Schools and teaching laboratories ask us for a double pan balance that needs no electricity.
We want to add one to our range, for daily use by students and for weighing specimens in water.

1. Volume is 10,000 a year. Works cost should stay at or below 60 euros.
2. Each plate carries 2 kg. The balance reads to 0.1 g.
3. Two masses compared plate against plate at 2 kg must agree within 0.1 g.
4. Samples up to 200 g are weighed without loose masses. The smallest loose mass that schools use with it is 200 g.
5. An empty vessel of up to 180 g can be balanced out first, without using up the range in item 4.
6. Each plate takes a dish 130 mm across. It stays level as it moves, and the load may stand anywhere on it.
7. The balance comes to rest by itself within a minute at any load, with no power and nothing to oil or refill.
8. Students carry it about and knock it. Nothing may jump off its pivots. Mass is at most 3 kg.
9. It is stored in a compartment 400 mm wide, 200 mm deep and 260 mm high.
10. For weighing in water it stands on a vertical laboratory support rod, 12.7 mm in diameter, and the specimen hangs by a thread below a plate.
11. It lasts ten years at 20 weighings a school day, in dusty and sometimes damp rooms.
12. We machine, press, weld and assemble in-house. Regular suppliers do forging, extrusion, sand, investment and die casting, plastic and rubber moulding, sintering, wire and spring work, cold heading, laser cutting, heat treatment, grinding, plating and painting, and catalogue parts.

## Design

**What 0.1 g in 2 kg asks for**

One part in 20,000 governs the pivots. On an arm of about 100 mm, 0.1 g in 2 kg is 0.1 / 2,000 x 101 = 0.005 mm of difference between the arms. No casting or reamed hole holds that, so the arms must be set once the edges are in the beam. Ten years at 20 weighings a day is about 40,000 weighings, without oil, so the edges must be hard and dry.

**Plates on top, and how far apart**

Hanging plates need no linkage, but a bow surrounds the vessel and the 260 mm compartment limits its height under the beam. I put the plates above the beam and keep them level with a parallelogram linkage in the base.

A 130 mm dish gets a 152 mm plate. Arms of 85 mm would leave 18 mm between the rims, too little for a dial column. The 400 mm width would allow arms of 124 mm, but the inertia of the loads would rise by half, and with it the settling time. I take 101 mm: 50 mm between the rims and 354 mm overall.

**Edges, agates and equal arms**

Each pivot is two hardened O1 steel stubs in line, with 60 degree edges in bought agates that open 90 degrees. All three edges lie in one plane, so that load does not change the sensitivity. The centre stubs are pressed in, 4.99 mm in 4.97 mm.

Grinding the seats to 0.005 mm would be costly. Instead each end stub's edge lies 1.5 mm off the axis of its round shank. Turning the stub moves the edge 0.026 mm a degree, so 0.005 mm is 0.19 degree. An M3 set screw then locks it.

For carrying, the loops' slots catch the end stubs, and tabs on two friction plates catch the centre ones. An edge can lift 1.2 mm, or 1.5 mm with a tabbed plate's own float, in a V 2.5 mm deep.

**A beam that hardly bends**

The beam is an open die-cast aluminium frame with two rails, 26 mm deep at the middle. With about 24 N at each end it bends 24 x 101³ / (3 x 71,000 x 7,500) = 0.015 mm. Some 4.8 kg hanging that much lower adds about 70 g mm/rad to an estimated restoring moment of 950. At half the depth it would add over 500, and the balance would be much duller at full load.

**Keeping the plates level**

Each loop's stem runs down to a check rod 82 mm below the edges. A 2 kg load at the rim, 76 mm out, pushes the rod with 19.6 x 76 / 82 = 18 N. The phosphor bronze strip, 4 x 1 mm, buckles at π² x 110,000 x 0.333 / 101² = 35 N. At half the drop the push would be 36 N. A load set down suddenly can double the 18 N too, so the strip must become thicker before release; 1.2 mm would bear 61 N.

The centre pin must hang as low as the stems' pins. An error d shifts the reading by 2,000 x 76 x d / (82 x 101) grams at the rim, so 0.005 mm already costs 0.09 g. I therefore pair the loops by gauge to 0.002 mm, which costs up to 0.04 g between two masses at the rims; 0.01 mm would cost 0.18 g. That takes a fine gauge and much sorting, and it is lost while the check pins lie 0.05 mm loose in their holes: they must fit without play before release. The centre pin sits in a post that hangs on three disc springs, and an M8 nut under the base draws it to height. That 0.005 mm is only 1.4 degrees of the nut, which makes this the most delicate adjustment.

**Weighing without loose masses**

On one bar, even with 350 mm of travel, 0.1 g would be under 0.2 mm. Two bars solve it:

- A 101 g poise moves 200 mm in 10 g notches: 101 x 200 / 101 = 200 g.
- A 4.55 g poise moves 222 mm over 100 divisions: 10 g, with 2.2 mm per 0.1 g.

The large poise is cast 1.4 g heavy per half and drilled to weight, which is cheaper than tight casting limits.

A separate poise of 102.9 g on a rear rod handles vessels: 102.9 x 203.4 / 101 = 207 g. It slides for coarse balance. For fine balance it turns on a three-turn coil that grips the rod, 1.5 mm a turn.

Parked, the three poises weigh about 209 g at the sample end. The zero knob, four steel slugs and some shot at the other end make that up.

**Coming to rest without oil**

Oil is ruled out, and an air piston needs a close fit that dust spoils. I hang a 1 mm aluminium vane under the beam between two pairs of magnets, with 2 mm of air on each side. Eddy currents brake it and leave no force at rest. The moving parts beside the magnets are aluminium, bronze or stainless steel.

**Casting, stamping and what is bought**

At 10,000 a year, dies pay for the complicated shapes.

- Base: die-cast aluminium, 3 mm walls, open underneath. Iron in the same shell would add roughly 1 kg and pass the 3 kg limit.
- Fulcrum and loops: die-cast zinc, with the agate pockets cast in.
- Dial tower: die-cast zinc, because students will lift by it.
- Cups: moulded ABS.
- Plates: drawn from 0.8 mm stainless steel, each glued to a 2 mm disc with a welded stud.
- Covers, vane, pointer and magnet case: stamped and folded.
- Graduated bars and dial: cut and engraved by laser, so that marks and outline share one zero.

Agates, magnets, disc springs, shot and fasteners are bought.

**Order of assembly**

1. The clamp screw for the support rod goes into the base. Fulcrum, disc springs and post go on it, with the nut from below.
2. The beam gets its stubs, and the arms are set equal and locked. Zero knob, vane rods and pointer follow; then the loops are hung with their agates and covers.
3. The beam is lowered onto the centre agates. The tabbed plates, front cover and dial tower close the fulcrum.
4. From below come the vane, the check rods with their wire clips, and the magnet case.
5. The bars with their poises, the tare rod, cups, trim weights and plates follow.
6. Last come zero and the post's height.

**Check against the brief**

1. Cost: not costed; it must be worked out against the 60 euros before release. Settable stubs, die castings and a large poise drilled to weight serve it.
2. 2 kg and 0.1 g: to be tested. By estimate 0.1 g turns the beam 10.1 / 950 rad, or 1.1 mm at the pointer's tip. The large poise may seat up to 0.1 mm off its notch, which is 0.1 g and leaves nothing for other errors: pawl and notches must be changed to seat it closer.
3. Plate against plate: missed, because the check pins have play. A fit without play, into which a 0.8 mm wire can still be pushed, has to be worked out, and then the agreement is to be tested. The loops leave the arms 0.06 g at most, or about 0.1 degree of a stub; whether they keep within that as the set screws are tightened is not shown yet and belongs in the same test.
4. 200 g without loose masses: met, 210 g.
5. Vessel of 180 g: met, 207 g.
6. Dish: met, 130 mm on a plate of 152 mm. Level: to be tested; play can lean a plate by an estimated 0.45 degree, constant through the swing. Load anywhere: missed. The edges end 36.6 mm from the middle, so 2 kg more than about 42 mm to the front or rear lifts the far agate; below about 270 g any place will do. Wider forks would cure it, but they need a wider, heavier beam and would use most of the 200 mm depth. They must come all the same, with edges that reach past 36.6 x 76 / 42 = 66 mm, and with the feet further out, or 4 kg at the front rims tips the balance. The model that follows has neither these forks and feet nor the other changes called for here yet, and all of them hold up its release.
7. Rest within a minute: to be tested. At full load a swing takes about 15 s, and the estimated damping is 0.2 of critical (0.42 empty), so about half a minute. The magnet case saturates near the magnets, which costs some damping.
8. Staying on the pivots: met, 1.5 mm of lift at most in a 2.5 mm V. Mass: 2.35 kg as modelled, to be checked again with the wider forks, beam and base under 6. The dial tower is no handle. Students will lift by it all the same, and the balance's 23 N then hang 38 mm in front of its one screw. The foot bears on the fork down to 5 mm below the screw, which is pulled with 23 x 38 / 5 = 175 N. In a threefold jerk that would bend a foot of ABS with about 65 N/mm², and ABS gives at about 40. Zinc bears over 200, and the M3 screw about 1,500 N against 525 N. The tower is still to be pull-tested.
9. Compartment: width and height met, 354 and 234 mm. The depth is 157 mm as modelled, to be checked again with the wider forks, because the tare rod must move back with them.
10. Support rod: it fits the 12.9 mm socket and is clamped; the weighing on it is to be tested. Loose, the balance could be knocked off, and over the socket's 20 mm depth the play would allow a lean of 0.6 degree. So an M5 thumb screw sits in the boss, which is 5.5 mm thick there. Turned by hand with 0.5 N m, it presses with about 0.5 / (0.2 x 0.005) = 500 N. The fully loaded balance hangs with 62 N, 53 mm in front of the rod. The screw, 14 mm above the socket's mouth, needs 62 x 53 / 14 = 235 N to keep the rod against the socket's front. With both loads at the front rims it needs (39 x 129 + 23 x 53) / 14 = 446 N, too near the estimated 500 N to rule out a lean forwards as well as to the sides. Friction holds 2 x 0.15 x 500 = 150 N against lifting off, but only 150 x 6.35 / 177 = 5 N at a plate's outer rim against turning: a knock can still turn the balance on the rod. For both reasons a clamp lever must replace the thumb screw, with the boss worked out for its force; the model does not have it yet. Whether it still weighs to 0.1 g with the lean that remains is to be tested. On the bench the screw is turned home. A hook at the foot of each stem takes the thread.
11. Ten years: to be tested. Damp: missed, because the O1 edges are bare and rust, and the friction plates, disc springs and tare poise are only blackened, which without oil protects little. The edges must be of a hardening stainless steel such as 440C, the plates and springs of stainless spring steel, and the poise nickel-plated.

design.py (build123d, millimetres) builds the pieces and their assembly, and ends with product, the parts list, where each made piece names the folder of its shop programs. Its other words: bodies: what moves as one, the first standing still; joins: how the copies of a body hold; joints: a tree, each at 0 in the pose drawn; after: joints that move first; holds_by: the pair that keeps a setting, or hand, or load; flexible: thin and springy; stops: copies that meet at the end of a range; loops: pins that close a linkage; order: each copy with the way it comes from, and how far; show: about six seconds of the product at work; bends: pressed aside as the other moves; in_place: wound, tied or threaded where it sits; carries: the load of its use; yearly: how many are made in a year; spec: the ratings, loads, sizes and flows of such a product. Part 1 of 2:

FILE: design.py
"""Two-plate trip balance, 2 kg by 0.1 g. The tare rod is at -y, the graduated bars and the dial face +y."""
from math import cos, radians, sin, tan

from build123d import *


# Linkage. Heights on the beam, loops, fulcrum and tower count from the knife edges.
PIVOT = 122  # centre edge above the bench
ARM = 101
SWING = 3.6
LINK_DROP = 82  # check pins below the edges
M3, M3_CLEAR, M4, M5, M8 = 3, 3.4, 4, 5, 8
TAP_DEPTH, END_TAP_DEPTH = 10, 7.5

# Base
FOOT, DECK, WALL, BLEND = 4, 74.5, 3, 0.6  # the wall, and the base's inside
HULL = {FOOT: (296, 74), DECK: (252, 50)}  # height: length, width
PANEL = {FOOT: [(0, 46), (102.5, 40), (112, 33)], 52: [(0, 36.5), (98, 34), (104, 26)]}  # height: a quarter of the plan
PEDESTAL = {FOOT: (55, 95), 87: (33.5, 77.5)}
STEP, STEP_TOP, GATE = (31.5, 43), 91.5, (50, 1.8)
FOOT_AT, FOOT_TURN = (104.4, 36.7), 36
BOSS_Y, BOSS_D, BOSS_TOP, BOSS_LUG = -53, 17.5, 30.5, 5  # the lug thickens the boss behind the socket
SOCKET_D, SOCKET_DEPTH = 12.9, 20  # for a 1/2 inch support rod
CLAMP_SEAT, CLAMP_Z, CLAMP_HEAD, CLAMP_L = -65, 18, (20, 4), 10  # the rod's thumb screw, drawn turned home, as it is on the bench
STEM_HOLE, SLOT = 20, (31, 10)
STOP_Y, STOP_D = 13, 3.6  # pegs that the loops' collars land on
PEGS, PEG_D, PEG_HOLE, POST_HOLE = (10.5, -11.5), 3, 3.2, 8.2  # two pegs set the fulcrum square, and only one way round
NUT_SEAT, NUT_BOSS_D = 60, 14.5  # a boss brings the post's nut down to where a crowfoot spanner turns it from below

# Pivots
# A knife's edge lies off the axis of its shank. Turned by its flats, it moves 0.026 along the beam a degree: so the arms are set equal.
# The centre knives are pressed in and stay. An end knife turns at 0.3 N m or less under its nipped set screw, which then locks it.
KNIFE_D, KNIFE_L, KNIFE_EDGE = 5, 21, 1.5
KNIFE_SHANK, KNIFE_PRESS_SEAT, LOCK_L = KNIFE_D - 0.01, KNIFE_D - 0.03, 5  # the shank is g6, the end seats H7; the set screw's length
KNIFE_ANGLE, KNIFE_POINT = 60, 10  # the wedge; its tip is pointed in line with the edge
KNIFE_FLATS, KNIFE_LEAD = (4, 5.5), (0.3, 1)  # across and long, for a 4 mm spanner or the setter's lever, at the end that goes into the beam first
KNIFE_STOP = KNIFE_EDGE + KNIFE_D / 2 + 1.2  # from the edge to what meets the knife's back, long before it is out of its V
AGATE_W, AGATE_T, AGATE_BACK, AGATE_VEE, AGATE_ANGLE = 12, 5, 6.5, 2.5, 90
FRICTION_T, END_PLAY, FLOAT = 0.5, 0.3, 0.3
TAB_W, TAB_L, TAB_R = 6, 5.5, 4 * FRICTION_T  # the fulcrum's friction plates reach over the centre knives
TAB_LINE = [(FRICTION_T / 2, 0), (FRICTION_T / 2, KNIFE_STOP + FRICTION_T / 2), (TAB_L, KNIFE_STOP + FRICTION_T / 2)]

# Forks of the loops and the fulcrum
FORK_IN, FORK_OUT, FORK_W, FORK_TOP, FORK_BOTTOM = 29.5, 37.4, 18.6, 14.4, -16
POCKET_DEPTH, ENTRY_W = 5.9, 7  # the knife comes in from above
YOKE_TOP, WEB_T, RIM_W, FIXING_Z = -14.5, 4, 11, -10.5
COLLAR_D, COLLAR_Z, COLLAR_CONE, STEM_D, SEAT_D = 29, -35, 8, 8.4, 21
FLANGE_D, NECK_D = 28, 14
NECK_TOP, NEST_D, LOOP_CORE = -20, 23, 22  # the nest that holds the post's head and springs
HOOK_Z, HOOK_W, STEM_END = -93, 2.2, -97  # takes a thread, for weighing in water
COVER_T, COVER_DEPTH, COVER_PIN, COVER_HOLE, COVER_HEM = 0.6, 7.5, 2, 2.3, -12.5  # the sheet's thickness and the pin's hole
COVER_SIDE, COVER_TOP = FORK_W / 2 + 0.1 + COVER_T / 2, FORK_TOP + COVER_T / 2
COVER_FACE = (COVER_SIDE - 2.5 * COVER_T, COVER_TOP - 2.5 * COVER_T)  # to the corner reliefs
STOP_TOP = PIVOT - ARM * sin(radians(SWING)) + COLLAR_Z - (COLLAR_D / 2 - STOP_Y + STOP_D / 2) * tan(radians(COLLAR_CONE))

# Check rods and their post
# A check rod's eyes touch the pins only sideways, on tall flats, where they roll. Beside each eye a leaf lays its weight on the pin itself,
# and gives way as the pin rolls up or down the flat. The two leaves are on opposite faces, so that the rod hangs upright.
LINK_W, LINK_T, LINK_PLAY, EYE = 4, 1, 0.2, (1, 1.6, 0.2)
FINGER_T, FINGER_H, FINGER_L, FINGER_TIP, FINGER_PAD, FINGER_R = 0.3, 0.7, 25, 1, 8, 0.3  # the leaf: 0.18 N/mm
FINGER_SAG = 0.1  # it is drawn straight, and the rod's weight bends it so far
PIN_D, PIN_HOLE, PIN_R, LEG_HOLE = 0.8, 0.85, 1.6, 2  # wire clips, pushed in by hand
PIN_TIP, PIN_BACK, PIN_WAIST, PIN_BARB = 5, 9.5, 2.4, (2, 1.7, 30)  # the barb's start, flanks and angle
LEG_GAP = 0.5  # under the rod: more than it can drop in its eyes
LEG_Z = -(LINK_W + PIN_D) / 2 - LEG_GAP
FINGER_EDGE = PIN_D / 2 - FINGER_SAG
FINGER_LINE = [(-FINGER_TIP, FINGER_EDGE), (FINGER_L, FINGER_EDGE), (FINGER_L, -LINK_W / 2), (FINGER_L + FINGER_PAD, -LINK_W / 2), (FINGER_L + FINGER_PAD, LINK_W / 2),
               (FINGER_L, LINK_W / 2), (FINGER_L, FINGER_EDGE + FINGER_H), (-FINGER_TIP, FINGER_EDGE + FINGER_H)]
PIN_LOOP = PIN_R - LEG_Z
PIN_BENDS = [(PIN_LOOP, 180, PIN_BACK - PIN_WAIST - PIN_R - PIN_LOOP), (PIN_LOOP, 90, 0), (PIN_R, -90, PIN_WAIST + PIN_BARB[0]),
             (PIN_R, -PIN_BARB[2], PIN_BARB[1]), (PIN_R, 2 * PIN_BARB[2], PIN_BARB[1])]  # radius, angle, and the straight that follows
TIP_D, PIN_END, PIN_ROOM = 6.4, 4.8, 3.1  # the ends of stems and post: metal below a check pin, and slot each side of it
POST_THREAD, POST_SLOT, POST_HEAD = (9, 27), 2 * (LINK_T + FINGER_T) + 0.5, (17, 18.6, 2.5)  # the head: across flats and corners, and high
DISC_D, DISC_HOLE, DISC_T, DISC_RISE, DISCS = 16, 8.2, 0.6, 0.22, 3  # DIN 2093 B, 0.45 high when free: 300 N, and 0.35 of setting each way
POST_NECK = LINK_DROP + NECK_TOP + DISCS * (DISC_T + DISC_RISE)

# Beam
BEAM_X, BEAM_Y, RAIL, PARTING, DRAFT = 130, 28, 4, -2, 2.5
BEAM_BOTTOM, BEAM_TOP, BEAM_CROWN = -12, 6.5, 14
RIB_X, SEAT_T = 22, 6.5  # the knives' seats
ROD_X, ROD_D, ROD_L, ROD_STUD, ROD_RELIEF = 62, 5, 56, 8, (3.1, 1.4)  # the vane rods' length and threads
STANDOFF_X, STANDOFF_T = 120, 6.6
UPRIGHT_X, UPRIGHT, UPRIGHT_TOP, FRONT = 127.5, (7, 11), 31, 72  # the uprights carry the graduated bars

# Graduated bars and poises
# The ticks are filled white
BAR_T, BAR_L, TICK_W, TICK_DEPTH = 2.5, 264, 0.3, 0.3
COARSE_Z, COARSE_H, NOTCHES, NOTCH_PITCH, NOTCH_DEPTH = 1, 14, 21, 10, 1.4  # 10 g a notch
FINE_Z, FINE_H, FINE_TICKS, FINE_TRAVEL = 25, 12, 101, 222  # 0.1 g a tick
POISE_L, POISE_H, POISE_T, POISE_ABOVE, POISE_SCREW = 47, 35.7, 5.6, 7, (17, -19.5)  # two halves, 101 g with pawl and screws
TRIM_AT, TRIM_D, TRIM_DEPTH = (6.5, -21.5), 8, 1.2  # each half is cast 1.4 g heavy, weighed, and drilled less or more deep to its weight
POISE_PLAY, OVERRUN = 0.5, UPRIGHT_X - (UPRIGHT[0] + POISE_L + (NOTCHES - 1) * NOTCH_PITCH) / 2  # under the bar, and past the end notches
PAWL_T, PAWL_W, PAWL_Z, PAWL_R, PAWL_BEND, PAWL_ROOF = 0.25, 2.4, 1.5, 1.5, 1, 5.2
PAWL_PEG_X, PAWL_PEG_D, PAWL_REST_X, PAWL_REST_D = 17, 3.1, 14, 1.4  # the eye grips its peg
PAWL_NOSE, PAWL_LEG, PAWL_FREE = NOTCH_DEPTH - PAWL_T / 2**0.5, 0.9, 8  # it is set so many degrees further: it bears most of the poise's weight, and draws it into the notch
RUNNER = 4.5  # the poise rides on a runner at each end, longer than a notch is wide
RIDER_L, RIDER_T, RIDER_GAP, RIDER_LIP, RIDER_TRIM = 26.6, 0.8, 0.4, 2.5, 0.5  # the small poise is stamped long, and its ends are ground until it weighs 4.55 g
RIDER_TOOTH = [(0.5, 1), (2, FINE_H / 2 - RIDER_LIP)]
TONGUE, TONGUE_SLOT, TONGUE_BEND, TONGUE_FREE = (21, 1.6), 1, 1.1, 0.5  # degrees as it lies on the bar, and how much further it is set
COARSE_TRAVEL, CHANNEL = (NOTCHES - 1) * NOTCH_PITCH, BAR_T / 2 + 0.15
COARSE_MARKS = [(k * NOTCH_PITCH - COARSE_TRAVEL / 2, 0, 4 if k % 5 else 7) for k in range(NOTCHES)]
FINE_MARKS = [(k * FINE_TRAVEL / (FINE_TICKS - 1) - FINE_TRAVEL / 2, 1 - n / 2, n) for k in range(FINE_TICKS) for n in [2 + (k % 5 == 0) + (k % 10 == 0)]]
PAWL_LINE = [(-PAWL_LEG - PAWL_NOSE, PAWL_LEG), (0, -PAWL_NOSE), (PAWL_LEG + PAWL_NOSE, PAWL_LEG), (PAWL_REST_X - 1.5, PAWL_Z), (PAWL_PEG_X, PAWL_Z)]

# Tare
TARE_Y, TARE_Z, TARE_ROD_D, TARE_ROD_L, TARE_HOLE, TARE_LEAD = -57, 2.5, 5.5, 247, 3.2, 0.5
TARE_D, TARE_L, BAND_D, BAND_L, TARE_BORE, TARE_CHAMFER = 24, 30, 25, 10, 5.7, 0.8
# A short coil inside the poise is its screw. Wound smaller than it sits, it grips the rod with 6 N and slides at 1 to 2 N
COIL_WIRE, COIL_GRIP, COIL_PITCH, COILS, COIL_Z = 0.3, 0.2, 1.5, 3, -10.5
COIL_D = TARE_ROD_D + COIL_WIRE
GROOVE_D, GROOVE_TIP, GROOVE_ANGLE = 6.3, 0.1, 60  # the poise hangs on the wire by both flanks, without end play
RELIEFS, RELIEF_W, RELIEF_D = (-3, -15), 1.5, 6.5  # their outer walls keep the coil in
TARE_STOP, STANDOFF_END = STANDOFF_X - STANDOFF_T / 2, TARE_Y + TARE_ROD_D / 2  # parked, the poise's face lies on the standoff

# Zero knob and its leaf
KNOB_D, KNOB_L, KNOB_X, KNOB_TRAVEL, KNOB_PITCH, KNOB_CHAMFER = 13, 17, -133.5, 5, 0.8, 0.6
KNOB_RELIEF, KNOB_THREAD, KNOB_NECK, KNOB_SHANK, KNOB_NECK_D, FLARE_D = 1.6, 9.5, 18, 20, 3.2, 4  # lengths from the knob's face
KNOB_SHANK_LINE = [(3.8 / 2, 0), (3.8 / 2, KNOB_RELIEF), (M5 / 2, KNOB_RELIEF), (M5 / 2, KNOB_THREAD - 0.5), (FLARE_D / 2, KNOB_THREAD), (KNOB_NECK_D / 2, KNOB_THREAD), (KNOB_NECK_D / 2, KNOB_NECK),
                   (FLARE_D / 2, KNOB_NECK), (FLARE_D / 2, KNOB_NECK + 0.6), (1.2, KNOB_SHANK)]
LEAF, LEAF_X, LEDGE_Y, LEAF_PRESS = (3, 47, 0.4), -122, 16, 0.4
LEDGE_Z = -KNOB_NECK_D / 2 + LEAF_PRESS - LEAF[2]

# Plates, cups and slugs
PLATE_D, PLATE_T, PLATE_RIM, PLATE_R, PLATE_TOP = 152, 0.8, 7.5, 2.5, 47
HUB_T = 2  # a disc under the plate spans the cup and carries the stud
CUP_TOP = PLATE_TOP - PLATE_T - HUB_T
CUP_D, CUP_WALL, CUP_SHOULDER, CUP_HOLE, CUP_R = 55, 2, 26, 5.3, 0.5  # the cup's top and inside
WASHER_D, WASHER_T = 15, 1  # spreads the cup screw's pull on the cup's floor
SLUG_D, SLUG_HOLE, SLUG_T, SLUGS = 49.5, 10.6, 2.5, 4  # they balance most of the parked poises
SHOT_GRAMS, SHOT_TOP = 29.2, 15.5  # shot makes up the rest, with the zero knob at mid-travel; the cup has room for twice as much

# Tower, dial and pointer
TOWER_WALL, TOWER_W, HEAD_W = 2.4, 25.4, 29.5
TOWER_BOTTOM, TOWER_KNEE, HEAD_Z, TOWER_TOP = -19.5, 28, 89, 112
TOWER_BACK, TOWER_FRONT, DIAL_Y, DIAL_LEAN = -30, -22, -10, 15
TOWER_FACE = [(-FORK_OUT, TOWER_BOTTOM - 1), (-FORK_OUT, COVER_HEM), (TOWER_BACK, COVER_HEM + 2), (TOWER_BACK, TOWER_KNEE - 9), (TOWER_FRONT, TOWER_KNEE - 1), (TOWER_FRONT, HEAD_Z - 1.5),
              (DIAL_Y, HEAD_Z), (DIAL_Y - 30 * tan(radians(DIAL_LEAN)), HEAD_Z + 30)]  # side view of the front edges, where the die parts
DIAL, DIAL_TICKS = (23, 20, 0.8), 9  # one degree a tick
DIAL_PLACE = Pos(0, DIAL_Y, HEAD_Z) * Rot(DIAL_LEAN - 90, 0, 180)
DIAL_MARKS = [(k - DIAL_TICKS // 2, 9 if k == DIAL_TICKS // 2 else 6) for k in range(DIAL_TICKS)]  # degrees, length
DIAL_R = HEAD_Z + 10  # the ticks begin so far from the centre edge
POINTER_T, POINTER_Y, POINTER_W, POINTER_FOOT, POINTER_SHOULDER, POINTER_TIP = 0.8, -6, 11, 5, 61, 102
POINTER_KNEE = 84.5  # from here it leans with the dial, 1.5 in front of it
POINTER_LINE = [(POINTER_FOOT, BEAM_CROWN + POINTER_T / 2), (POINTER_Y, BEAM_CROWN + POINTER_T / 2), (POINTER_Y, POINTER_KNEE),
                (POINTER_Y - (POINTER_TIP - POINTER_KNEE) * tan(radians(DIAL_LEAN)), POINTER_TIP)]
POINTER_BLADE = [(POINTER_W / 2, POINTER_SHOULDER), (1.2, POINTER_SHOULDER + 1), (1.2, POINTER_KNEE + 1), (0.5, POINTER_TIP + 0.2)]

# Damper
VANE_T, VANE_Y, VANE_H, EAR_W = 1, 16.5, 38, 14
VANE_L, VANE_EAR_END, VANE_SHOULDER = 2 * ROD_X + EAR_W, -5, -3
VANE_LINE = [(VANE_Y, -VANE_H), (VANE_Y, -VANE_T / 2), (VANE_EAR_END, -VANE_T / 2)]
MAGNET_D, MAGNET_T, MAGNET_X, MAGNET_Z, AIR_GAP = 20, 3, 42, 26, 2
CASE_T, CASE_Z, CASE_H, CASE_L, CASE_SCREW, CASE_EAR = 1.2, 8, 30, 108, (68, 33), (12, 74.6)
CASE_W, CASE_HOLE = VANE_T + 2 * (AIR_GAP + MAGNET_T), 3.8
CASE_NECK = CASE_W - 4 * CASE_T  # the floor between walls and ears, with the bend reliefs

UP, DOWN = (Align.CENTER, Align.CENTER, Align.MIN), (Align.CENTER, Align.CENTER, Align.MAX)
SIDES = (-1, 1)
KNIFE_AXIS = {-ARM: -KNIFE_EDGE, 0: KNIFE_EDGE, ARM: -KNIFE_EDGE}  # x: z; the end knives point up, the centre knife down
KNIFE_TIP = FORK_OUT - FRICTION_T - END_PLAY
WEDGE_L = KNIFE_TIP - BEAM_Y  # a hollow punch pushes the knife in by the wedge's shoulder, until that is flush with the beam
SEAT_Y = BEAM_Y - SEAT_T / 2
KNIFE_SEATS = {x: KNIFE_D if x else KNIFE_PRESS_SEAT for x in KNIFE_AXIS}
LOCKS = [(i * ARM, j * SEAT_Y) for i in SIDES for j in SIDES]  # the set screws press the end knives down, as the load does


def both_sides(half):
    """A closed outline from its +x half."""
    return [*half, *[(-x, y) for x, y in reversed(half) if x]]


def bent(points, thickness, radius):
    """The section of a bent strip, from the corners of its middle line and the inside radius."""
    with BuildSketch() as section:
        with BuildLine():
            FilletPolyline(*points, radius=radius + thickness / 2)
        trace(line_width=thickness)
    return section.sketch


def base_form(inset):
    """Hull, side panels, pedestal and step: the outside, or with an inset the room in it."""
    blocks = []
    for sizes in (HULL, PANEL, PEDESTAL):
        with BuildPart(mode=Mode.PRIVATE) as block:
            for z, size in sizes.items():
                with BuildSketch(Plane.XY.offset(z if z == FOOT else z - inset)):
                    if sizes is HULL:
                        SlotOverall(*size)
                    elif sizes is PANEL:
                        Polygon(*both_sides([(x, -y) for x, y in size] + size[::-1]), align=None)
                    else:
                        Rectangle(*size)
                    if inset:
                        offset(amount=-inset)
            loft(ruled=True)
            fillet(edges() - edges().group_by(Axis.Z)[0] if sizes is PEDESTAL else edges().group_by(Axis.Z)[-1], 1)
        blocks.append(block.part)
    with BuildPart() as form:
        add(blocks)
        fillet(new_edges(*blocks, combined=form.part).filter_by(lambda e: e.center().Z > FOOT + 1), BLEND)
        with BuildSketch(Plane.XY.offset(max(PEDESTAL) - inset)):
            RectangleRounded(STEP[0] - 2 * inset, STEP[1] - 2 * inset, 1.5)
        extrude(amount=STEP_TOP - max(PEDESTAL), taper=3)
        fillet(form.edges().group_by(Axis.Z)[-1], BLEND)
    return form.part


def base_room():
    """The inside of the base, with four ribs for the magnet case's screws and a boss for the post."""
    with BuildPart() as room:
        add(base_form(WALL))
        with BuildSketch(Plane.XY.offset(DECK)):
            with GridLocations(2 * CASE_SCREW[0], 2 * CASE_SCREW[1] + 20, 2, 2):
                SlotOverall(28.8, 8.8, rotation=90)
        extrude(amount=CASE_Z + CASE_T - DECK, taper=1, mode=Mode.SUBTRACT)
        with Locations((0, 0, NUT_SEAT)):
            Cone(NUT_BOSS_D / 2, NUT_BOSS_D / 2 + 0.6, STEP_TOP - NUT_SEAT, align=UP, mode=Mode.SUBTRACT)
            Cone(POST_HOLE / 2 - 0.2, POST_HOLE / 2 - 1.1, STEP_TOP - WALL - NUT_SEAT, align=UP)
    return room.part


def base_casting():
    with BuildPart() as base:
        add(base_form(0))
        with BuildSketch(Plane.XY.offset(FOOT)):
            with Locations((0, BOSS_Y + (BOSS_D - BOSS_LUG) / 2)):
                SlotOverall(2 * BOSS_D + BOSS_LUG, BOSS_D, rotation=90)
        extrude(amount=BOSS_TOP - FOOT, taper=1)
        fillet(base.faces().filter_by(Plane.XY).filter_by_position(Axis.Z, BOSS_TOP - 0.1, BOSS_TOP + 0.1).edges().filter_by(lambda e: e.length > 20), 0.8)
        with BuildSketch(Plane.XY.offset(FOOT)):  # the gate's land
            with Locations((0, PEDESTAL[FOOT][1] / 2)):
                Rectangle(GATE[0], WALL, align=(Align.CENTER, Align.MAX))
        extrude(amount=GATE[1], taper=1)
        add(base_room(), mode=Mode.SUBTRACT)
        with BuildSketch(Plane.XY.offset(FOOT)):
            with Locations(*[Location((i * FOOT_AT[0], j * FOOT_AT[1]), -i * j * FOOT_TURN) for i in SIDES for j in SIDES]):
                Rectangle(6, 2.6)
        extrude(amount=-FOOT, taper=8)
        with Locations((0, 0, DECK)):
            with GridLocations(2 * ARM, 2 * STOP_Y, 2, 2):
                Cone(STOP_D / 2 + 0.6, STOP_D / 2, STOP_TOP - DECK, align=UP)
        with BuildSketch(Plane.XY.offset(DECK)):
            with GridLocations(2 * ARM, 0, 2, 1):
                Circle(STEM_HOLE / 2)
            with GridLocations(2 * ROD_X, 0, 2, 1):
                SlotOverall(*SLOT)
        extrude(amount=-WALL, taper=5, mode=Mode.SUBTRACT)
        with Locations((0, BOSS_Y, FOOT)):
            Cone(SOCKET_D / 2 - 0.25, SOCKET_D / 2 - 1, SOCKET_DEPTH, align=UP, mode=Mode.SUBTRACT)
    return base.part

def make_base():
    with BuildPart() as base:
        add(base_casting())
        with Locations((0, 0, STEP_TOP)):
            Hole(POST_HOLE / 2, STEP_TOP - NUT_SEAT)
            with Locations(*[(0, y) for y in PEGS]):
                Hole(PEG_HOLE / 2, WALL)
        with Locations((0, BOSS_Y, FOOT)):
            Cylinder(SOCKET_D / 2, SOCKET_DEPTH, align=UP, mode=Mode.SUBTRACT)
        with Locations((0, CLAMP_SEAT, CLAMP_Z)):  # the boss is faced for the clamp screw's head
            Box(2 * BOSS_D, BOSS_LUG, 4 * BOSS_D, align=(Align.CENTER, Align.MAX, Align.CENTER), mode=Mode.SUBTRACT)
        with Locations(Location((0, CLAMP_SEAT, CLAMP_Z), (90, 0, 0))):
            Hole(M5 / 2, BOSS_Y - CLAMP_SEAT)
        with Locations((0, 0, CASE_Z + CASE_T)):
            with GridLocations(2 * CASE_SCREW[0], 2 * CASE_SCREW[1], 2, 2):
                Cylinder(M3 / 2, TAP_DEPTH, align=UP, mode=Mode.SUBTRACT)
    return base.part


def pocket(hand):
    """The room in the -y arm for an agate above the edge (hand 1) or below it (-1), and the slot that lets the knife in."""
    with BuildPart() as room:
        height = AGATE_BACK + AGATE_VEE + FLOAT
        for width, depth, bottom, rise in ((AGATE_W + FLOAT, POCKET_DEPTH, AGATE_BACK - height if hand > 0 else -AGATE_BACK, height),
                                           (ENTRY_W, FORK_OUT - FORK_IN, -KNIFE_STOP if hand > 0 else -AGATE_VEE, 22)):
            with BuildSketch(Plane.XY.offset(bottom)):
                Polygon(*both_sides([(width / 2 + depth * tan(radians(DRAFT)), -FORK_OUT), (width / 2, depth - FORK_OUT)]), align=None)
            extrude(amount=rise)
    return room.part

def fork(hand, root):
    """Two pocketed arms on a ribbed web that rises from the height root."""
    belly = [(13, root), (18, -25), (28, -19), (35, -15.7)]
    with BuildPart() as yoke:
        with BuildSketch(Plane.XZ.offset(FORK_OUT)):
            with BuildLine():
                Polyline(*both_sides([(FORK_W / 2, COVER_HEM), (FORK_W / 2, FORK_TOP - 0.3), (0, FORK_TOP)]))
                ThreePointArc((FORK_W / 2, COVER_HEM), (0, FORK_BOTTOM), (-FORK_W / 2, COVER_HEM))
            make_face()
        extrude(amount=FORK_OUT - FORK_IN, dir=(0, 1, 0))
        chamfer(yoke.faces().sort_by(Axis.Y)[0].edges(), 0.5)
        with BuildSketch():
            Polygon(*both_sides([(10, -FORK_OUT), (10, -FORK_IN - 0.35), (0, -FORK_IN)]), align=None)
        extrude(amount=20, both=True, mode=Mode.INTERSECT)
        add(pocket(hand), mode=Mode.SUBTRACT)
        mirror(about=Plane.XZ)
        with BuildSketch(Plane.YZ):
            Polygon(*both_sides([*belly, (35, YOKE_TOP)]), align=None)
        extrude(amount=WEB_T / 2, both=True, taper=3)
        for side in SIDES:
            with BuildSketch(Plane.YZ):
                Polygon(*[(side * y, z) for y, z in [*belly, (35, YOKE_TOP), (30, YOKE_TOP), (15.5, -23), (9.5, root)][::side]], align=None)
            extrude(amount=RIM_W / 2, both=True, taper=3)
    return yoke.part


def loop_casting():
    rim, under = COLLAR_D / 2, COLLAR_Z - (COLLAR_D - STEM_D) / 2 * tan(radians(COLLAR_CONE))
    with BuildPart() as loop:
        with BuildSketch(Plane.XZ):
            Polygon((0, STEM_END), (TIP_D / 2, STEM_END + 1), (TIP_D / 2, 7 - LINK_DROP), (STEM_D / 2, 10 - LINK_DROP), (STEM_D / 2, under), (rim, COLLAR_Z), (rim, COLLAR_Z + 2),
                    (5, COLLAR_Z + 4), (5, YOKE_TOP - 4), (SEAT_D / 2, YOKE_TOP - 2), (SEAT_D / 2, YOKE_TOP), (0, YOKE_TOP), align=None)
        revolve(axis=Axis.Z)
        add(fork(1, COLLAR_Z + 1))
        with BuildSketch(Plane.YZ):  # the check rod's slot, and the hook
            with Locations(((LINK_T - FINGER_T + LINK_PLAY) / 2, -LINK_DROP - 0.5)):
                Rectangle(LINK_T + FINGER_T + 2 * LINK_PLAY, 2 * PIN_ROOM + 1)
            SlotCenterPoint((-TIP_D / 2, HOOK_Z + TIP_D / 2), (0, HOOK_Z), HOOK_W)
        extrude(amount=STEM_D, both=True, taper=-DRAFT, mode=Mode.SUBTRACT)
        with Locations((0, 0, YOKE_TOP)):
            Cone(1.5, 2, LOOP_CORE, align=DOWN, mode=Mode.SUBTRACT)
    return loop.part


def make_loop():
    with BuildPart() as loop:
        add(loop_casting())
        with Locations((0, 0, YOKE_TOP)):
            Hole(M5 / 2, TAP_DEPTH + 1)
        with BuildSketch(Plane.XZ):
            for z, d in ((FIXING_Z, COVER_PIN), (-LINK_DROP, PIN_HOLE), (LEG_Z - LINK_DROP, LEG_HOLE)):
                with Locations((0, z)):
                    Circle(d / 2)
        extrude(amount=FORK_OUT, both=True, mode=Mode.SUBTRACT)
    return loop.part


def fulcrum_casting():
    seat = STEP_TOP - PIVOT
    with BuildPart() as fulcrum:
        with BuildSketch(Plane.XZ):
            Polygon((0, seat), (FLANGE_D / 2, seat), (FLANGE_D / 2, seat + 2), (NECK_D / 2 + 1.5, seat + 3), (NECK_D / 2, seat + 4.5), (NECK_D / 2, NECK_TOP - 4),
                    (NEST_D / 2, NECK_TOP - 1.5), (NEST_D / 2, YOKE_TOP), (0, YOKE_TOP), align=None)
        revolve(axis=Axis.Z)
        add(fork(-1, -27))
        with BuildSketch(Plane.XY.offset(NECK_TOP)):
            RegularPolygon(POST_HEAD[0] / 2 + 0.05, 6, major_radius=False)
        extrude(amount=YOKE_TOP - NECK_TOP, taper=-1.5, mode=Mode.SUBTRACT)
        with Locations((0, 0, NECK_TOP)):
            Cone(POST_HOLE / 2 - 0.25, POST_HOLE / 2 - 0.65, NECK_TOP - seat, align=DOWN, mode=Mode.SUBTRACT)
        with Locations(*[(0, y, seat) for y in PEGS]):
            Cone(PEG_D / 2 - 0.15, PEG_D / 2, 2.5, align=DOWN)
    return fulcrum.part


def make_fulcrum():
    with BuildPart() as fulcrum:
        add(fulcrum_casting())
        Hole(POST_HOLE / 2)
        for side, d in ((-1, M3), (1, COVER_PIN)):  # the tower's screw, the cover's pin
            with Locations(Location((0, side * FORK_OUT, FIXING_Z), (-side * 90, 0, 0))):
                Hole(d / 2, 10)
    return fulcrum.part


def make_post():
    """Anchor of the check rods. Its head is keyed in the fulcrum and lies on disc springs, which clamp the fulcrum to the base.
    With the balance complete, the nut draws the pin to the drop of the loops (a pair matched by gauge), until a load reads alike all over a plate."""
    (start, end), (across, corners, high) = POST_THREAD, POST_HEAD
    with BuildPart() as post:
        with BuildSketch(Plane.XZ):
            Polygon((0, -PIN_END), (TIP_D / 2 - 0.4, -PIN_END), (TIP_D / 2, 0.4 - PIN_END), (TIP_D / 2, start - 1), (M8 / 2 - 0.4, start), (M8 / 2, start), (M8 / 2, end),
                    (M8 / 2 - 0.4, end), (M8 / 2, end + 1), (M8 / 2, POST_NECK), (0, POST_NECK), align=None)
        revolve(axis=Axis.Z)
        with BuildSketch(Plane.XY.offset(POST_NECK)):
            RegularPolygon(across / 2, 6, major_radius=False)
            Circle(corners / 2, mode=Mode.INTERSECT)
        extrude(amount=high)
        with Locations((0, 0, PIN_ROOM)):
            Box(2 * M8, POST_SLOT, PIN_ROOM + PIN_END, align=DOWN, mode=Mode.SUBTRACT)
        for z, d in ((0, PIN_HOLE), (LEG_Z, LEG_HOLE)):
            with Locations((0, 0, z)):
                Cylinder(d / 2, 2 * M8, rotation=(90, 0, 0), mode=Mode.SUBTRACT)
    return post.part


def make_check_rod():
    with BuildPart() as rod:
        with BuildSketch():
            SlotCenterToCenter(ARM, LINK_W)
            with GridLocations(ARM, 0, 2, 1):
                RectangleRounded(*EYE, mode=Mode.SUBTRACT)
        extrude(amount=LINK_T)
    return rod.part


def make_check_leaf():
    """A finger that lies on the check pin, whose axis is z, and a pad that is welded to the rod."""
    with BuildPart() as leaf:
        with BuildSketch() as outline:
            Polygon(*FINGER_LINE, align=None)
            fillet(outline.vertices(), FINGER_R)
        extrude(amount=FINGER_T)
    return leaf.part


def make_check_pin():
    """The straight leg on the y axis is the pivot. The lower leg passes clear under the rod, and its barb keeps the clip in."""
    with BuildPart() as pin:
        with BuildLine(Plane.YZ) as wire:
            leg = Line((PIN_TIP, 0), (-PIN_BACK, 0))
            for radius, turn, straight in PIN_BENDS:
                leg = JernArc(leg @ 1, leg % 1, radius, turn)
                if straight:
                    leg = Line(leg @ 1, leg @ 1 + straight * (leg % 1))
        with BuildSketch(Plane.XZ.offset(-PIN_TIP)):
            Circle(PIN_D / 2)
        sweep(path=wire.line)
    return pin.part


def beam_casting():
    inner = (BEAM_X - RAIL, BEAM_Y - RAIL)
    with BuildSketch(Plane.XY.offset(PARTING)) as plan:
        Rectangle(2 * BEAM_X, 2 * BEAM_Y)
        Rectangle(2 * inner[0], 2 * inner[1], mode=Mode.SUBTRACT)
        with Locations(*[(side * x, 0) for side in SIDES for x in (RIB_X, ROD_X)]):
            Rectangle(RAIL, 2 * BEAM_Y)
        Rectangle(2 * RIB_X, RAIL)
        with GridLocations(ROD_X, 0, 3, 1):
            Circle(4.3)
        with GridLocations(ARM, 2 * BEAM_Y - SEAT_T, 3, 2):
            Rectangle(14, SEAT_T)
        with GridLocations(2 * BEAM_X - RAIL, 0, 2, 1):
            Rectangle(RAIL, FRONT - 2, align=(Align.CENTER, Align.MIN))
        with Locations((0, -BEAM_Y)), GridLocations(2 * STANDOFF_X, 0, 2, 1):
            Rectangle(STANDOFF_T, -TARE_Y - BEAM_Y, align=(Align.CENTER, Align.MAX))
        with Locations((KNOB_X, 0)):
            Rectangle(-KNOB_X - inner[0], 11, align=(Align.MIN, Align.CENTER))
        with Locations((-inner[0], -LEDGE_Y), (-inner[0], LEDGE_Y)):
            Rectangle(9, 3, align=(Align.MIN, Align.CENTER))
        fillet([v for v in plan.vertices() if min(e.length for e in plan.edges() if v.distance_to(e) < 1e-3) > 2.9], 1.2)
    with BuildPart() as beam:
        for z in (BEAM_CROWN, BEAM_BOTTOM):
            with BuildPart():
                extrude(plan.sketch, amount=z - PARTING, dir=(0, 0, 1))
                draft(faces().filter_by(lambda f: abs(f.normal_at().Z) < 0.1), Plane.XY.offset(PARTING), DRAFT if z > PARTING else -DRAFT)
        with BuildSketch(Plane.XZ):
            Polygon(*both_sides([(-KNOB_X, BEAM_BOTTOM), (-KNOB_X, BEAM_TOP), (92, BEAM_TOP), (12, BEAM_CROWN)]), align=None)
        extrude(amount=2 * FRONT, both=True, mode=Mode.INTERSECT)
        for z in (UPRIGHT_TOP, BEAM_BOTTOM):
            with BuildSketch(Plane.XY.offset(PARTING)):
                with Locations((0, FRONT + 2)), GridLocations(2 * UPRIGHT_X, 0, 2, 1):
                    RectangleRounded(UPRIGHT[0], UPRIGHT[1] + 2, 0.9, align=(Align.CENTER, Align.MAX))
            extrude(amount=z - PARTING, taper=1)
        with BuildSketch(Plane.YZ):
            Polygon((-BEAM_Y, BEAM_BOTTOM), (FRONT, BEAM_BOTTOM), (FRONT, UPRIGHT_TOP), (STANDOFF_END, UPRIGHT_TOP), (STANDOFF_END, PARTING - 0.5), align=None)
        extrude(amount=BAR_L, both=True, mode=Mode.INTERSECT)
        with BuildSketch(Plane.XZ.offset(inner[1] - 2)):  # notches for the zero knob's leaf
            with Locations((LEAF_X, LEDGE_Z)):
                Polygon(*both_sides([(LEAF[0] / 2 + 0.15, 0), (LEAF[0] / 2 + 0.65, 10)]), align=None)
        extrude(amount=4 - 2 * inner[1], mode=Mode.SUBTRACT)
    return beam.part


def make_beam():
    with BuildPart() as beam:
        add(beam_casting())
        for x, z in KNIFE_AXIS.items():
            with Locations(*[(x, side * SEAT_Y, z) for side in SIDES]):
                Cylinder(KNIFE_SEATS[x] / 2, SEAT_T + 1, rotation=(90, 0, 0), mode=Mode.SUBTRACT)
        with Locations(*[(x, y, BEAM_TOP) for x, y in LOCKS]):
            Hole(M3 / 2, BEAM_TOP + KNIFE_EDGE)
        with Locations((0, 0, BEAM_CROWN)):
            Hole(M3 / 2, TAP_DEPTH)
        with Locations(*[Location((side * ROD_X, 0, BEAM_BOTTOM), (180, 0, 0)) for side in SIDES]):
            Hole(M4 / 2, ROD_STUD + 2.5)
        with Locations(*[Location((side * STANDOFF_X, STANDOFF_END, TARE_Z), (90, 0, 0)) for side in SIDES],
                       *[Location((side * UPRIGHT_X, FRONT, z), (-90, 0, 0)) for side in SIDES for z in (COARSE_Z, FINE_Z)]):
            Hole(M3 / 2, END_TAP_DEPTH)
        with Locations(Location((KNOB_X, 0, 0), (0, -90, 0))):
            Hole(M5 / 2, 10)
    return beam.part


def make_knife():
    """One end of a knife: two stand in line on each axis. Its tip is at x = 0, and its edge toward +y."""
    r, (taper, lead), (across, long) = KNIFE_SHANK / 2, KNIFE_LEAD, KNIFE_FLATS
    with BuildPart() as knife:
        with BuildSketch():
            Polygon((0, 0), (0, r), (lead - KNIFE_L, r), (-KNIFE_L, r - taper), (-KNIFE_L, 0), align=None)
        revolve(axis=Axis.X)
        with BuildSketch(Plane.YZ):
            Circle(KNIFE_D)
            Polygon((KNIFE_EDGE, 0), *[(KNIFE_EDGE - KNIFE_D, side * KNIFE_D * tan(radians(KNIFE_ANGLE / 2))) for side in (1, -1)], align=None, mode=Mode.SUBTRACT)
        extrude(amount=-WEDGE_L, mode=Mode.SUBTRACT)
        with Locations(*[(long / 2 - KNIFE_L, 0, side * (across + r) / 2) for side in SIDES]):
            Box(long, KNIFE_D, r, mode=Mode.SUBTRACT)
        split(bisect_by=Plane((0, KNIFE_EDGE, 0), z_dir=(1, -tan(radians(KNIFE_POINT)), 0)), keep=Keep.BOTTOM)
    return knife.part


def make_agate():
    mouth = AGATE_VEE * tan(radians(AGATE_ANGLE / 2))
    with BuildPart() as agate:
        with BuildSketch(Plane.XZ):
            Polygon(*both_sides([(AGATE_W / 2, -AGATE_BACK), (AGATE_W / 2, AGATE_VEE), (mouth, AGATE_VEE), (0, 0)]), align=None)
        extrude(amount=AGATE_T / 2, both=True)
    return agate.part


def make_friction_plate():
    with BuildPart() as plate:
        with BuildSketch():
            RectangleRounded(AGATE_W, AGATE_BACK + AGATE_VEE, 0.5)
        extrude(amount=FRICTION_T)
    return plate.part


def make_tabbed_plate():
    """A friction plate of the fulcrum, its back at y = 0. The pocket's roof holds its shoulders down, and its tab the knife."""
    with BuildPart() as plate:
        with Locations(Location((0, 0, (AGATE_VEE - AGATE_BACK) / 2), (-90, 0, 0))):
            add(make_friction_plate())
        with BuildSketch(Plane.YZ):
            add(bent(TAB_LINE, FRICTION_T, TAB_R))
        extrude(amount=TAB_W / 2, both=True)
    return plate.part


def make_cover():
    """Lies on the fork's arm with its inside at y = 0."""
    t, side, top, (face_x, face_z) = COVER_T, COVER_SIDE, COVER_TOP, COVER_FACE
    with BuildPart() as cover:
        with BuildSketch(Plane.XY.offset(COVER_HEM)):
            add(bent([(-side, COVER_DEPTH), (-side, -t / 2), (side, -t / 2), (side, COVER_DEPTH)], t, t))
        extrude(amount=face_z - COVER_HEM, dir=(0, 0, 1))
        with BuildSketch(Plane.YZ):
            add(bent([(-t / 2, 0), (-t / 2, top), (COVER_DEPTH, top)], t, t))
        extrude(amount=face_x, both=True)
        with BuildSketch(Plane.XZ):
            with BuildLine():
                ThreePointArc((-face_x, COVER_HEM), (0, FORK_BOTTOM - t), (face_x, COVER_HEM))
                Line((face_x, COVER_HEM), (-face_x, COVER_HEM))
            make_face()
        extrude(amount=t, dir=(0, -1, 0))
        with Locations(Location((0, 0, FIXING_Z), (90, 0, 0))):
            Hole(COVER_HOLE / 2)
    return cover.part


def make_cup():
    """Stands on the loop's seat; the slugs lie on its shoulder and the plate's hub on its rim."""
    w, rim, top = CUP_WALL, CUP_D / 2, CUP_TOP
    with BuildPart() as cup:
        with BuildSketch(Plane.XZ):
            with BuildLine():
                for inset in (0, w):
                    leg = FilletPolyline((CUP_HOLE / 2, YOKE_TOP + inset), (SEAT_D / 2 - inset, YOKE_TOP + inset), (11.3 - inset, 2), radius=CUP_R)
                    flare = TangentArc(leg @ 1, (22 - 0.7 * inset, CUP_SHOULDER - w + inset), tangent=leg % 1)
                    FilletPolyline(flare @ 1, (rim - 0.4 - inset, CUP_SHOULDER - w + inset), (rim - inset, top), radius=CUP_R)
                Line((rim, top), (rim - w, top))
                Line((CUP_HOLE / 2, YOKE_TOP), (CUP_HOLE / 2, YOKE_TOP + w))
            make_face()
        revolve(axis=Axis.Z)
    return cup.part


def make_shot():
    """The shot in the cup's well, round the cup screw, as one heap"""
    with BuildPart() as shot:
        with Locations((0, 0, SHOT_TOP)):
            Cylinder(CUP_D / 2, SHOT_TOP - YOKE_TOP - CUP_WALL - WASHER_T, align=DOWN)
        add(make_cup(), mode=Mode.SUBTRACT)
        Hole(SLUG_HOLE / 2 - 0.6)
    return min(shot.solids(), key=lambda solid: solid.volume)


def make_slug():
    with BuildPart() as slug:
        Cylinder(SLUG_D / 2, SLUG_T, align=UP)
        Hole(SLUG_HOLE / 2)
    return slug.part


def make_plate():
    with BuildPart() as plate:
        Cylinder(PLATE_D / 2, PLATE_RIM, align=DOWN)
        fillet(plate.edges().group_by(Axis.Z)[-1], PLATE_R)
        offset(amount=-PLATE_T, openings=plate.faces().sort_by(Axis.Z)[0])
    return plate.part


def make_hub():
    with BuildPart() as hub:
        Cylinder(CUP_D / 2, HUB_T, align=UP)
    return hub.part


def bar(height, ticks):
    """A graduated bar, its face up; ticks are (x, y of the middle, length)."""
    with BuildPart() as blank:
        with BuildSketch():
            RectangleRounded(BAR_L, height, 1)
            with GridLocations(2 * UPRIGHT_X, 0, 2, 1):
                Circle(M3_CLEAR / 2, mode=Mode.SUBTRACT)
        extrude(amount=BAR_T)
        with BuildSketch(Plane.XY.offset(BAR_T)):
            for length in {n for _, _, n in ticks}:
                with Locations(*[(x, y) for x, y, n in ticks if n == length]):
                    Rectangle(TICK_W, length)
        extrude(amount=-TICK_DEPTH, mode=Mode.SUBTRACT)
    return blank.part


def make_coarse_bar():
    with BuildPart() as coarse:
        add(bar(COARSE_H, COARSE_MARKS))
        with BuildSketch():
            with Locations((0, COARSE_H / 2)), GridLocations(NOTCH_PITCH, 0, NOTCHES, 1):
                RegularPolygon(NOTCH_DEPTH, 4)
        extrude(amount=BAR_T, mode=Mode.SUBTRACT)
    return coarse.part


def make_fine_bar():
    return bar(FINE_H, FINE_MARKS)

def poise_casting():
    """Half of the large poise, its joint face on z = 0 and the bar's top edge at y = 0."""
    with BuildPart() as half:
        with BuildSketch():
            with Locations((0, POISE_ABOVE - POISE_H / 2)):
                RectangleRounded(POISE_L, POISE_H, 1.5)
        extrude(amount=POISE_T, taper=1.5)
        with BuildSketch():
            Rectangle(POISE_L + 2, COARSE_H + POISE_PLAY, align=(Align.CENTER, Align.MAX))
            Rectangle(POISE_L - 2 * RUNNER, PAWL_ROOF, align=(Align.CENTER, Align.MIN))
        extrude(amount=CHANNEL, mode=Mode.SUBTRACT)
        for x, r, d in ((PAWL_PEG_X, PAWL_R, PAWL_PEG_D), (PAWL_REST_X, PAWL_REST_D / 2, PAWL_REST_D)):
            with Locations((x, PAWL_Z + PAWL_T / 2 + r, CHANNEL)):
                Cylinder(d / 2, 2 * CHANNEL - 0.3, align=DOWN)
        chamfer(half.edges().group_by(Axis.Z)[0], 0.3)
        with BuildSketch(Plane.XY.offset(POISE_T)):
            with Locations((0, -COARSE_H / 2)):
                RectangleRounded(10, 8.4, 1.5)  # reading window
        extrude(amount=-POISE_T, taper=5, mode=Mode.SUBTRACT)
    return half.part


def make_poise_half():
    with BuildPart() as half:
        add(poise_casting())
        for side, d in ((-1, M3), (1, M3_CLEAR)):
            with Locations((side * POISE_SCREW[0], POISE_SCREW[1])):
                Hole(d / 2)
        for side in SIDES:
            with Locations((side * TRIM_AT[0], TRIM_AT[1])):
                Cylinder(TRIM_D / 2, TRIM_DEPTH, align=UP, mode=Mode.SUBTRACT)
                with Locations((0, 0, TRIM_DEPTH)):
                    Cone(TRIM_D / 2, 0, 0.3 * TRIM_D, align=UP, mode=Mode.SUBTRACT)
    return half.part

def make_pawl():
    """Its eye grips one half's peg, which places the poise by the notch; the small peg beside it holds the leaf down."""
    with BuildPart() as pawl:
        with BuildSketch(Plane.XZ):
            with Locations((PAWL_PEG_X, PAWL_Z + PAWL_T / 2 + PAWL_R)):
                Circle(PAWL_R + PAWL_T)
                Circle(PAWL_R, mode=Mode.SUBTRACT)
                Rectangle(2 * PAWL_R, 2 * PAWL_R, align=(Align.MAX, Align.MAX), mode=Mode.SUBTRACT)
            add(bent(PAWL_LINE, PAWL_T, PAWL_BEND))
        extrude(amount=PAWL_W / 2, both=True)
    return pawl.part


def make_rider():
    """The small poise: a clip round the fine bar, with an index tooth in front and a spring tongue behind."""
    r, t, (length, width) = (BAR_T + RIDER_GAP) / 2, RIDER_T, TONGUE
    with BuildPart() as rider:
        with BuildSketch(Plane.YZ):
            SlotCenterToCenter(FINE_H, 2 * (r + t), rotation=90)
            SlotCenterToCenter(FINE_H, 2 * r, rotation=90, mode=Mode.SUBTRACT)
            Rectangle(2 * BAR_T, FINE_H - 2 * RIDER_LIP, align=(Align.MIN, Align.CENTER), mode=Mode.SUBTRACT)
        extrude(amount=RIDER_L / 2, both=True)
        with BuildSketch(Plane.XZ.offset(-r)):
            Polygon(*both_sides(RIDER_TOOTH), align=None)
        extrude(amount=t, dir=(0, 1, 0))
        with Locations((-length / 2, -r, 0)):
            Box(length + TONGUE_SLOT, t, width + 2 * TONGUE_SLOT, align=(Align.MIN, Align.MAX, Align.CENTER), mode=Mode.SUBTRACT)
        with BuildSketch():
            Polygon((-length / 2, -r), (-length / 2, -r - t), (length / 2, -r - t + (rise := length * tan(radians(TONGUE_BEND)))), (length / 2, -r + rise), align=None)
        extrude(amount=width / 2, both=True)
    return rider.part


def make_tare_rod():
    with BuildPart() as rod:
        Cylinder(TARE_ROD_D / 2, TARE_ROD_L, rotation=(0, 90, 0))
        chamfer(rod.edges().filter_by(GeomType.CIRCLE), TARE_LEAD)
        with GridLocations(2 * STANDOFF_X, 0, 2, 1):
            Hole(TARE_HOLE / 2)
    return rod.part


def make_tare_poise():
    """Its mouth is at z = 0; the coil runs in the helical groove."""
    with BuildPart() as turn:
        with BuildLine():
            Helix(COIL_PITCH, COIL_PITCH, COIL_D / 2)
        with BuildSketch(Plane.XZ):
            flank = [(GROOVE_D / 2, GROOVE_TIP / 2), (GROOVE_D / 2 - 0.5, GROOVE_TIP / 2 + 0.5 * tan(radians(GROOVE_ANGLE / 2)))]
            Polygon(*flank, *[(r, -z) for r, z in flank[::-1]], align=None)
        sweep(is_frenet=True)
    with BuildPart() as poise:
        Cylinder(TARE_D / 2, TARE_L, align=DOWN)
        with Locations((0, 0, -TARE_L)):
            Cylinder(BAND_D / 2, BAND_L, align=UP)  # knurled
        rims = poise.edges().filter_by(GeomType.CIRCLE).sort_by(Axis.Z)
        chamfer([rims[0], rims[-1]], TARE_CHAMFER)
        Hole(TARE_BORE / 2)
        with Locations(*[(0, 0, z) for z in RELIEFS]):
            Cylinder(RELIEF_D / 2, RELIEF_W, mode=Mode.SUBTRACT)
        for k in range(round((RELIEFS[0] - RELIEFS[1]) / COIL_PITCH)):
            add(Pos(0, 0, RELIEFS[1] + k * COIL_PITCH) * turn.part, mode=Mode.SUBTRACT)
    return poise.part


def make_tare_spring():
    with BuildPart() as spring:
        with BuildLine():
            coil = Helix(COIL_PITCH, COILS * COIL_PITCH, COIL_D / 2, center=(0, 0, COIL_Z))
        with BuildSketch(Plane(coil @ 0, z_dir=coil % 0)):
            Circle(COIL_WIRE / 2)
        sweep(is_frenet=True)
    return spring.part


def make_zero_knob():
    """Knurled head below z = 0; above it the M5 thread, the neck that the leaf presses on, and the flare that the leaf catches."""
    with BuildPart() as knob:
        Cylinder(KNOB_D / 2, KNOB_L, align=DOWN)
        chamfer(knob.edges().filter_by(GeomType.CIRCLE), KNOB_CHAMFER)
        with BuildSketch(Plane.XZ):
            Polygon((0, 0), *KNOB_SHANK_LINE, (0, KNOB_SHANK), align=None)
        revolve(axis=Axis.Z)
    return knob.part


def make_zero_leaf():
    with BuildPart() as leaf:
        with BuildSketch():
            RectangleRounded(*LEAF[:2], 0.5)
        extrude(amount=LEAF[2])
    return leaf.part


def make_pointer():
    t = POINTER_T
    with BuildPart() as pointer:
        with BuildSketch(Plane.YZ):
            add(bent(POINTER_LINE, t, t))
        extrude(amount=POINTER_W / 2, both=True)
        with BuildSketch(Plane.XZ):
            Polygon(*both_sides([(POINTER_W / 2, 0), *POINTER_BLADE]), align=None)
        extrude(amount=2 * POINTER_W, both=True, mode=Mode.INTERSECT)
        Hole(M3_CLEAR / 2, 2 * BEAM_CROWN)
    return pointer.part


def tower_channel():
    """The room in the foot and the column, open to the front. A rib in it caps the fulcrum's rear pocket."""
    w = TOWER_WALL
    with BuildPart() as channel:
        with BuildSketch(Plane.YZ):
            Polygon((-FORK_OUT, TOWER_BOTTOM - 1), (DIAL_Y, TOWER_BOTTOM - 1), (DIAL_Y, HEAD_Z - 1.5), (TOWER_BACK + w, HEAD_Z - 2), (TOWER_BACK + w, TOWER_KNEE - w + 1), (-FORK_OUT, TOWER_KNEE - w),
                    (-FORK_OUT, FORK_TOP + 2), (TOWER_BACK, FORK_TOP + 1.8), (TOWER_BACK, FORK_TOP + 0.6), (-FORK_OUT, FORK_TOP + 0.4), align=None)
        extrude(amount=TOWER_W, both=True)
        with BuildSketch(Plane.XZ.offset(-DIAL_Y)):
            Rectangle(TOWER_W - 2 * w, 2 * TOWER_TOP)
        extrude(amount=FORK_OUT, taper=1, mode=Mode.INTERSECT)
        with BuildSketch(Plane.XZ.offset(FORK_OUT)):  # two ribs hold the tower square on the fork
            with Locations((0, FORK_TOP - 4)), GridLocations(FORK_W + 0.1 + w, 0, 2, 1):
                Rectangle(w, 1.4)
        extrude(amount=-FORK_OUT - TOWER_BACK, taper=0.5, mode=Mode.SUBTRACT)
    return channel.part


def tower_casting():
    w, back = TOWER_WALL, -FORK_OUT - TOWER_WALL
    with BuildPart() as tower:
        with BuildSketch(Plane.XZ.offset(-DIAL_Y)):
            with BuildLine():
                for side in SIDES:
                    Polyline((side * TOWER_W / 2, COVER_HEM), (side * TOWER_W / 2, HEAD_Z + 6), (side * HEAD_W / 2, TOWER_TOP - 2))
                ThreePointArc((-HEAD_W / 2, TOWER_TOP - 2), (0, TOWER_TOP), (HEAD_W / 2, TOWER_TOP - 2))
                ThreePointArc((-TOWER_W / 2, COVER_HEM), (0, TOWER_BOTTOM - 0.5), (TOWER_W / 2, COVER_HEM))
            make_face()
        extrude(amount=DIAL_Y - back, dir=(0, -1, 0))
        draft(tower.faces().filter_by(lambda f: abs(f.normal_at().Y) < 0.1), Plane.XZ.offset(-DIAL_Y), 1)
        with BuildSketch(Plane.YZ):
            Polygon(*TOWER_FACE, (TOWER_BACK, HEAD_Z + 30), (TOWER_BACK, TOWER_KNEE + 0.8), (back, TOWER_KNEE), (back, TOWER_BOTTOM - 1), align=None)
        extrude(amount=HEAD_W, both=True, mode=Mode.INTERSECT)
        add(tower_channel(), mode=Mode.SUBTRACT)
        with BuildPart(mode=Mode.SUBTRACT):  # the head is hollow from behind
            with BuildSketch(Plane.XZ.offset(-TOWER_BACK)):
                Polygon(*both_sides([(TOWER_W / 2 - w, HEAD_Z + 0.5), (TOWER_W / 2 - w, HEAD_Z + 6), (HEAD_W / 2 - w - 0.5, TOWER_TOP - 4), (0, TOWER_TOP - w - 0.3)]), align=None)
            extrude(amount=TOWER_BACK - DIAL_Y, taper=1.5)
            split(bisect_by=Plane(DIAL_PLACE).offset(-w), keep=Keep.BOTTOM)
    return tower.part


def make_tower():
    with BuildPart() as tower:
        add(tower_casting())
        with Locations(Location((0, -FORK_OUT - TOWER_WALL, FIXING_Z), (90, 0, 0))):
            Hole(M3_CLEAR / 2, TOWER_WALL)
    return tower.part


def make_dial():
    with BuildPart() as dial:
        with BuildSketch():
            with Locations((0, DIAL[1] / 2 + 1)):
                RectangleRounded(*DIAL[:2], 1)
        extrude(amount=DIAL[2])
        with BuildSketch(Plane.XY.offset(DIAL[2])):
            for angle, length in DIAL_MARKS:
                with Locations(Pos(0, -HEAD_Z) * Rot(0, 0, angle) * Pos(0, DIAL_R + length / 2)):
                    Rectangle(TICK_W, length)
        extrude(amount=-TICK_DEPTH, mode=Mode.SUBTRACT)
    return dial.part


def make_vane_rod():
    with BuildPart() as rod:
        Cylinder(ROD_D / 2, ROD_L, align=DOWN)
        Cylinder(ROD_RELIEF[0] / 2, ROD_RELIEF[1], align=UP)
        with Locations((0, 0, ROD_STUD)):
            Cylinder(M4 / 2, ROD_STUD - ROD_RELIEF[1], align=DOWN)
        with Locations((0, 0, -ROD_L)):
            Cylinder(M3 / 2, TAP_DEPTH, align=UP, mode=Mode.SUBTRACT)
    return rod.part


def make_vane():
    """Two ears under the rods, and a blade that hangs clear of the post."""
    t = VANE_T
    with BuildPart() as vane:
        with BuildSketch(Plane.YZ):
            add(bent(VANE_LINE, t, t))
        extrude(amount=VANE_L / 2, both=True)
        with Locations((0, 0, VANE_SHOULDER)):
            Box(VANE_L - 2 * EAR_W, 4 * VANE_Y, 10, align=UP, mode=Mode.SUBTRACT)
        with GridLocations(2 * ROD_X, 0, 2, 1):
            Hole(M3_CLEAR / 2)
    return vane.part


def make_magnet_case():
    t, side = CASE_T, (CASE_W + CASE_T) / 2
    with BuildPart() as case:
        with BuildSketch(Plane.YZ):
            add(bent([(VANE_Y - side, CASE_H), (VANE_Y - side, t / 2), (VANE_Y + side, t / 2), (VANE_Y + side, CASE_H)], t, t))
        extrude(amount=CASE_L / 2, both=True)
        with BuildSketch():
            with Locations((0, VANE_Y)):
                Rectangle(2 * CASE_SCREW[0], CASE_NECK)
            with GridLocations(2 * CASE_SCREW[0], 0, 2, 1):
                RectangleRounded(*CASE_EAR, 2)
            with GridLocations(2 * CASE_SCREW[0], 2 * CASE_SCREW[1], 2, 2):
                Circle(CASE_HOLE / 2, mode=Mode.SUBTRACT)
        extrude(amount=t)
    return case.part


def make_screw(length):
    """ISO 7045 M3."""
    with BuildPart() as screw:
        Cylinder(2.8, 2.4, align=UP)
        fillet(screw.edges().group_by(Axis.Z)[-1], 1.3)
        Cylinder(M3 / 2, length, align=DOWN)
        with BuildSketch(Plane.XY.offset(2.4)):
            Rectangle(3, 0.7)
            Rectangle(0.7, 3)
        extrude(amount=-1.4, mode=Mode.SUBTRACT)
    return screw.part


def make_knife_screw():
    """ISO 4026 M3."""
    with BuildPart() as screw:
        Cylinder(M3 / 2, LOCK_L, align=DOWN)
        chamfer(screw.edges().group_by(Axis.Z)[0], 0.36)
        with BuildSketch():
            RegularPolygon(1.5 / 2, 6, major_radius=False)
        extrude(amount=-2, mode=Mode.SUBTRACT)
    return screw.part
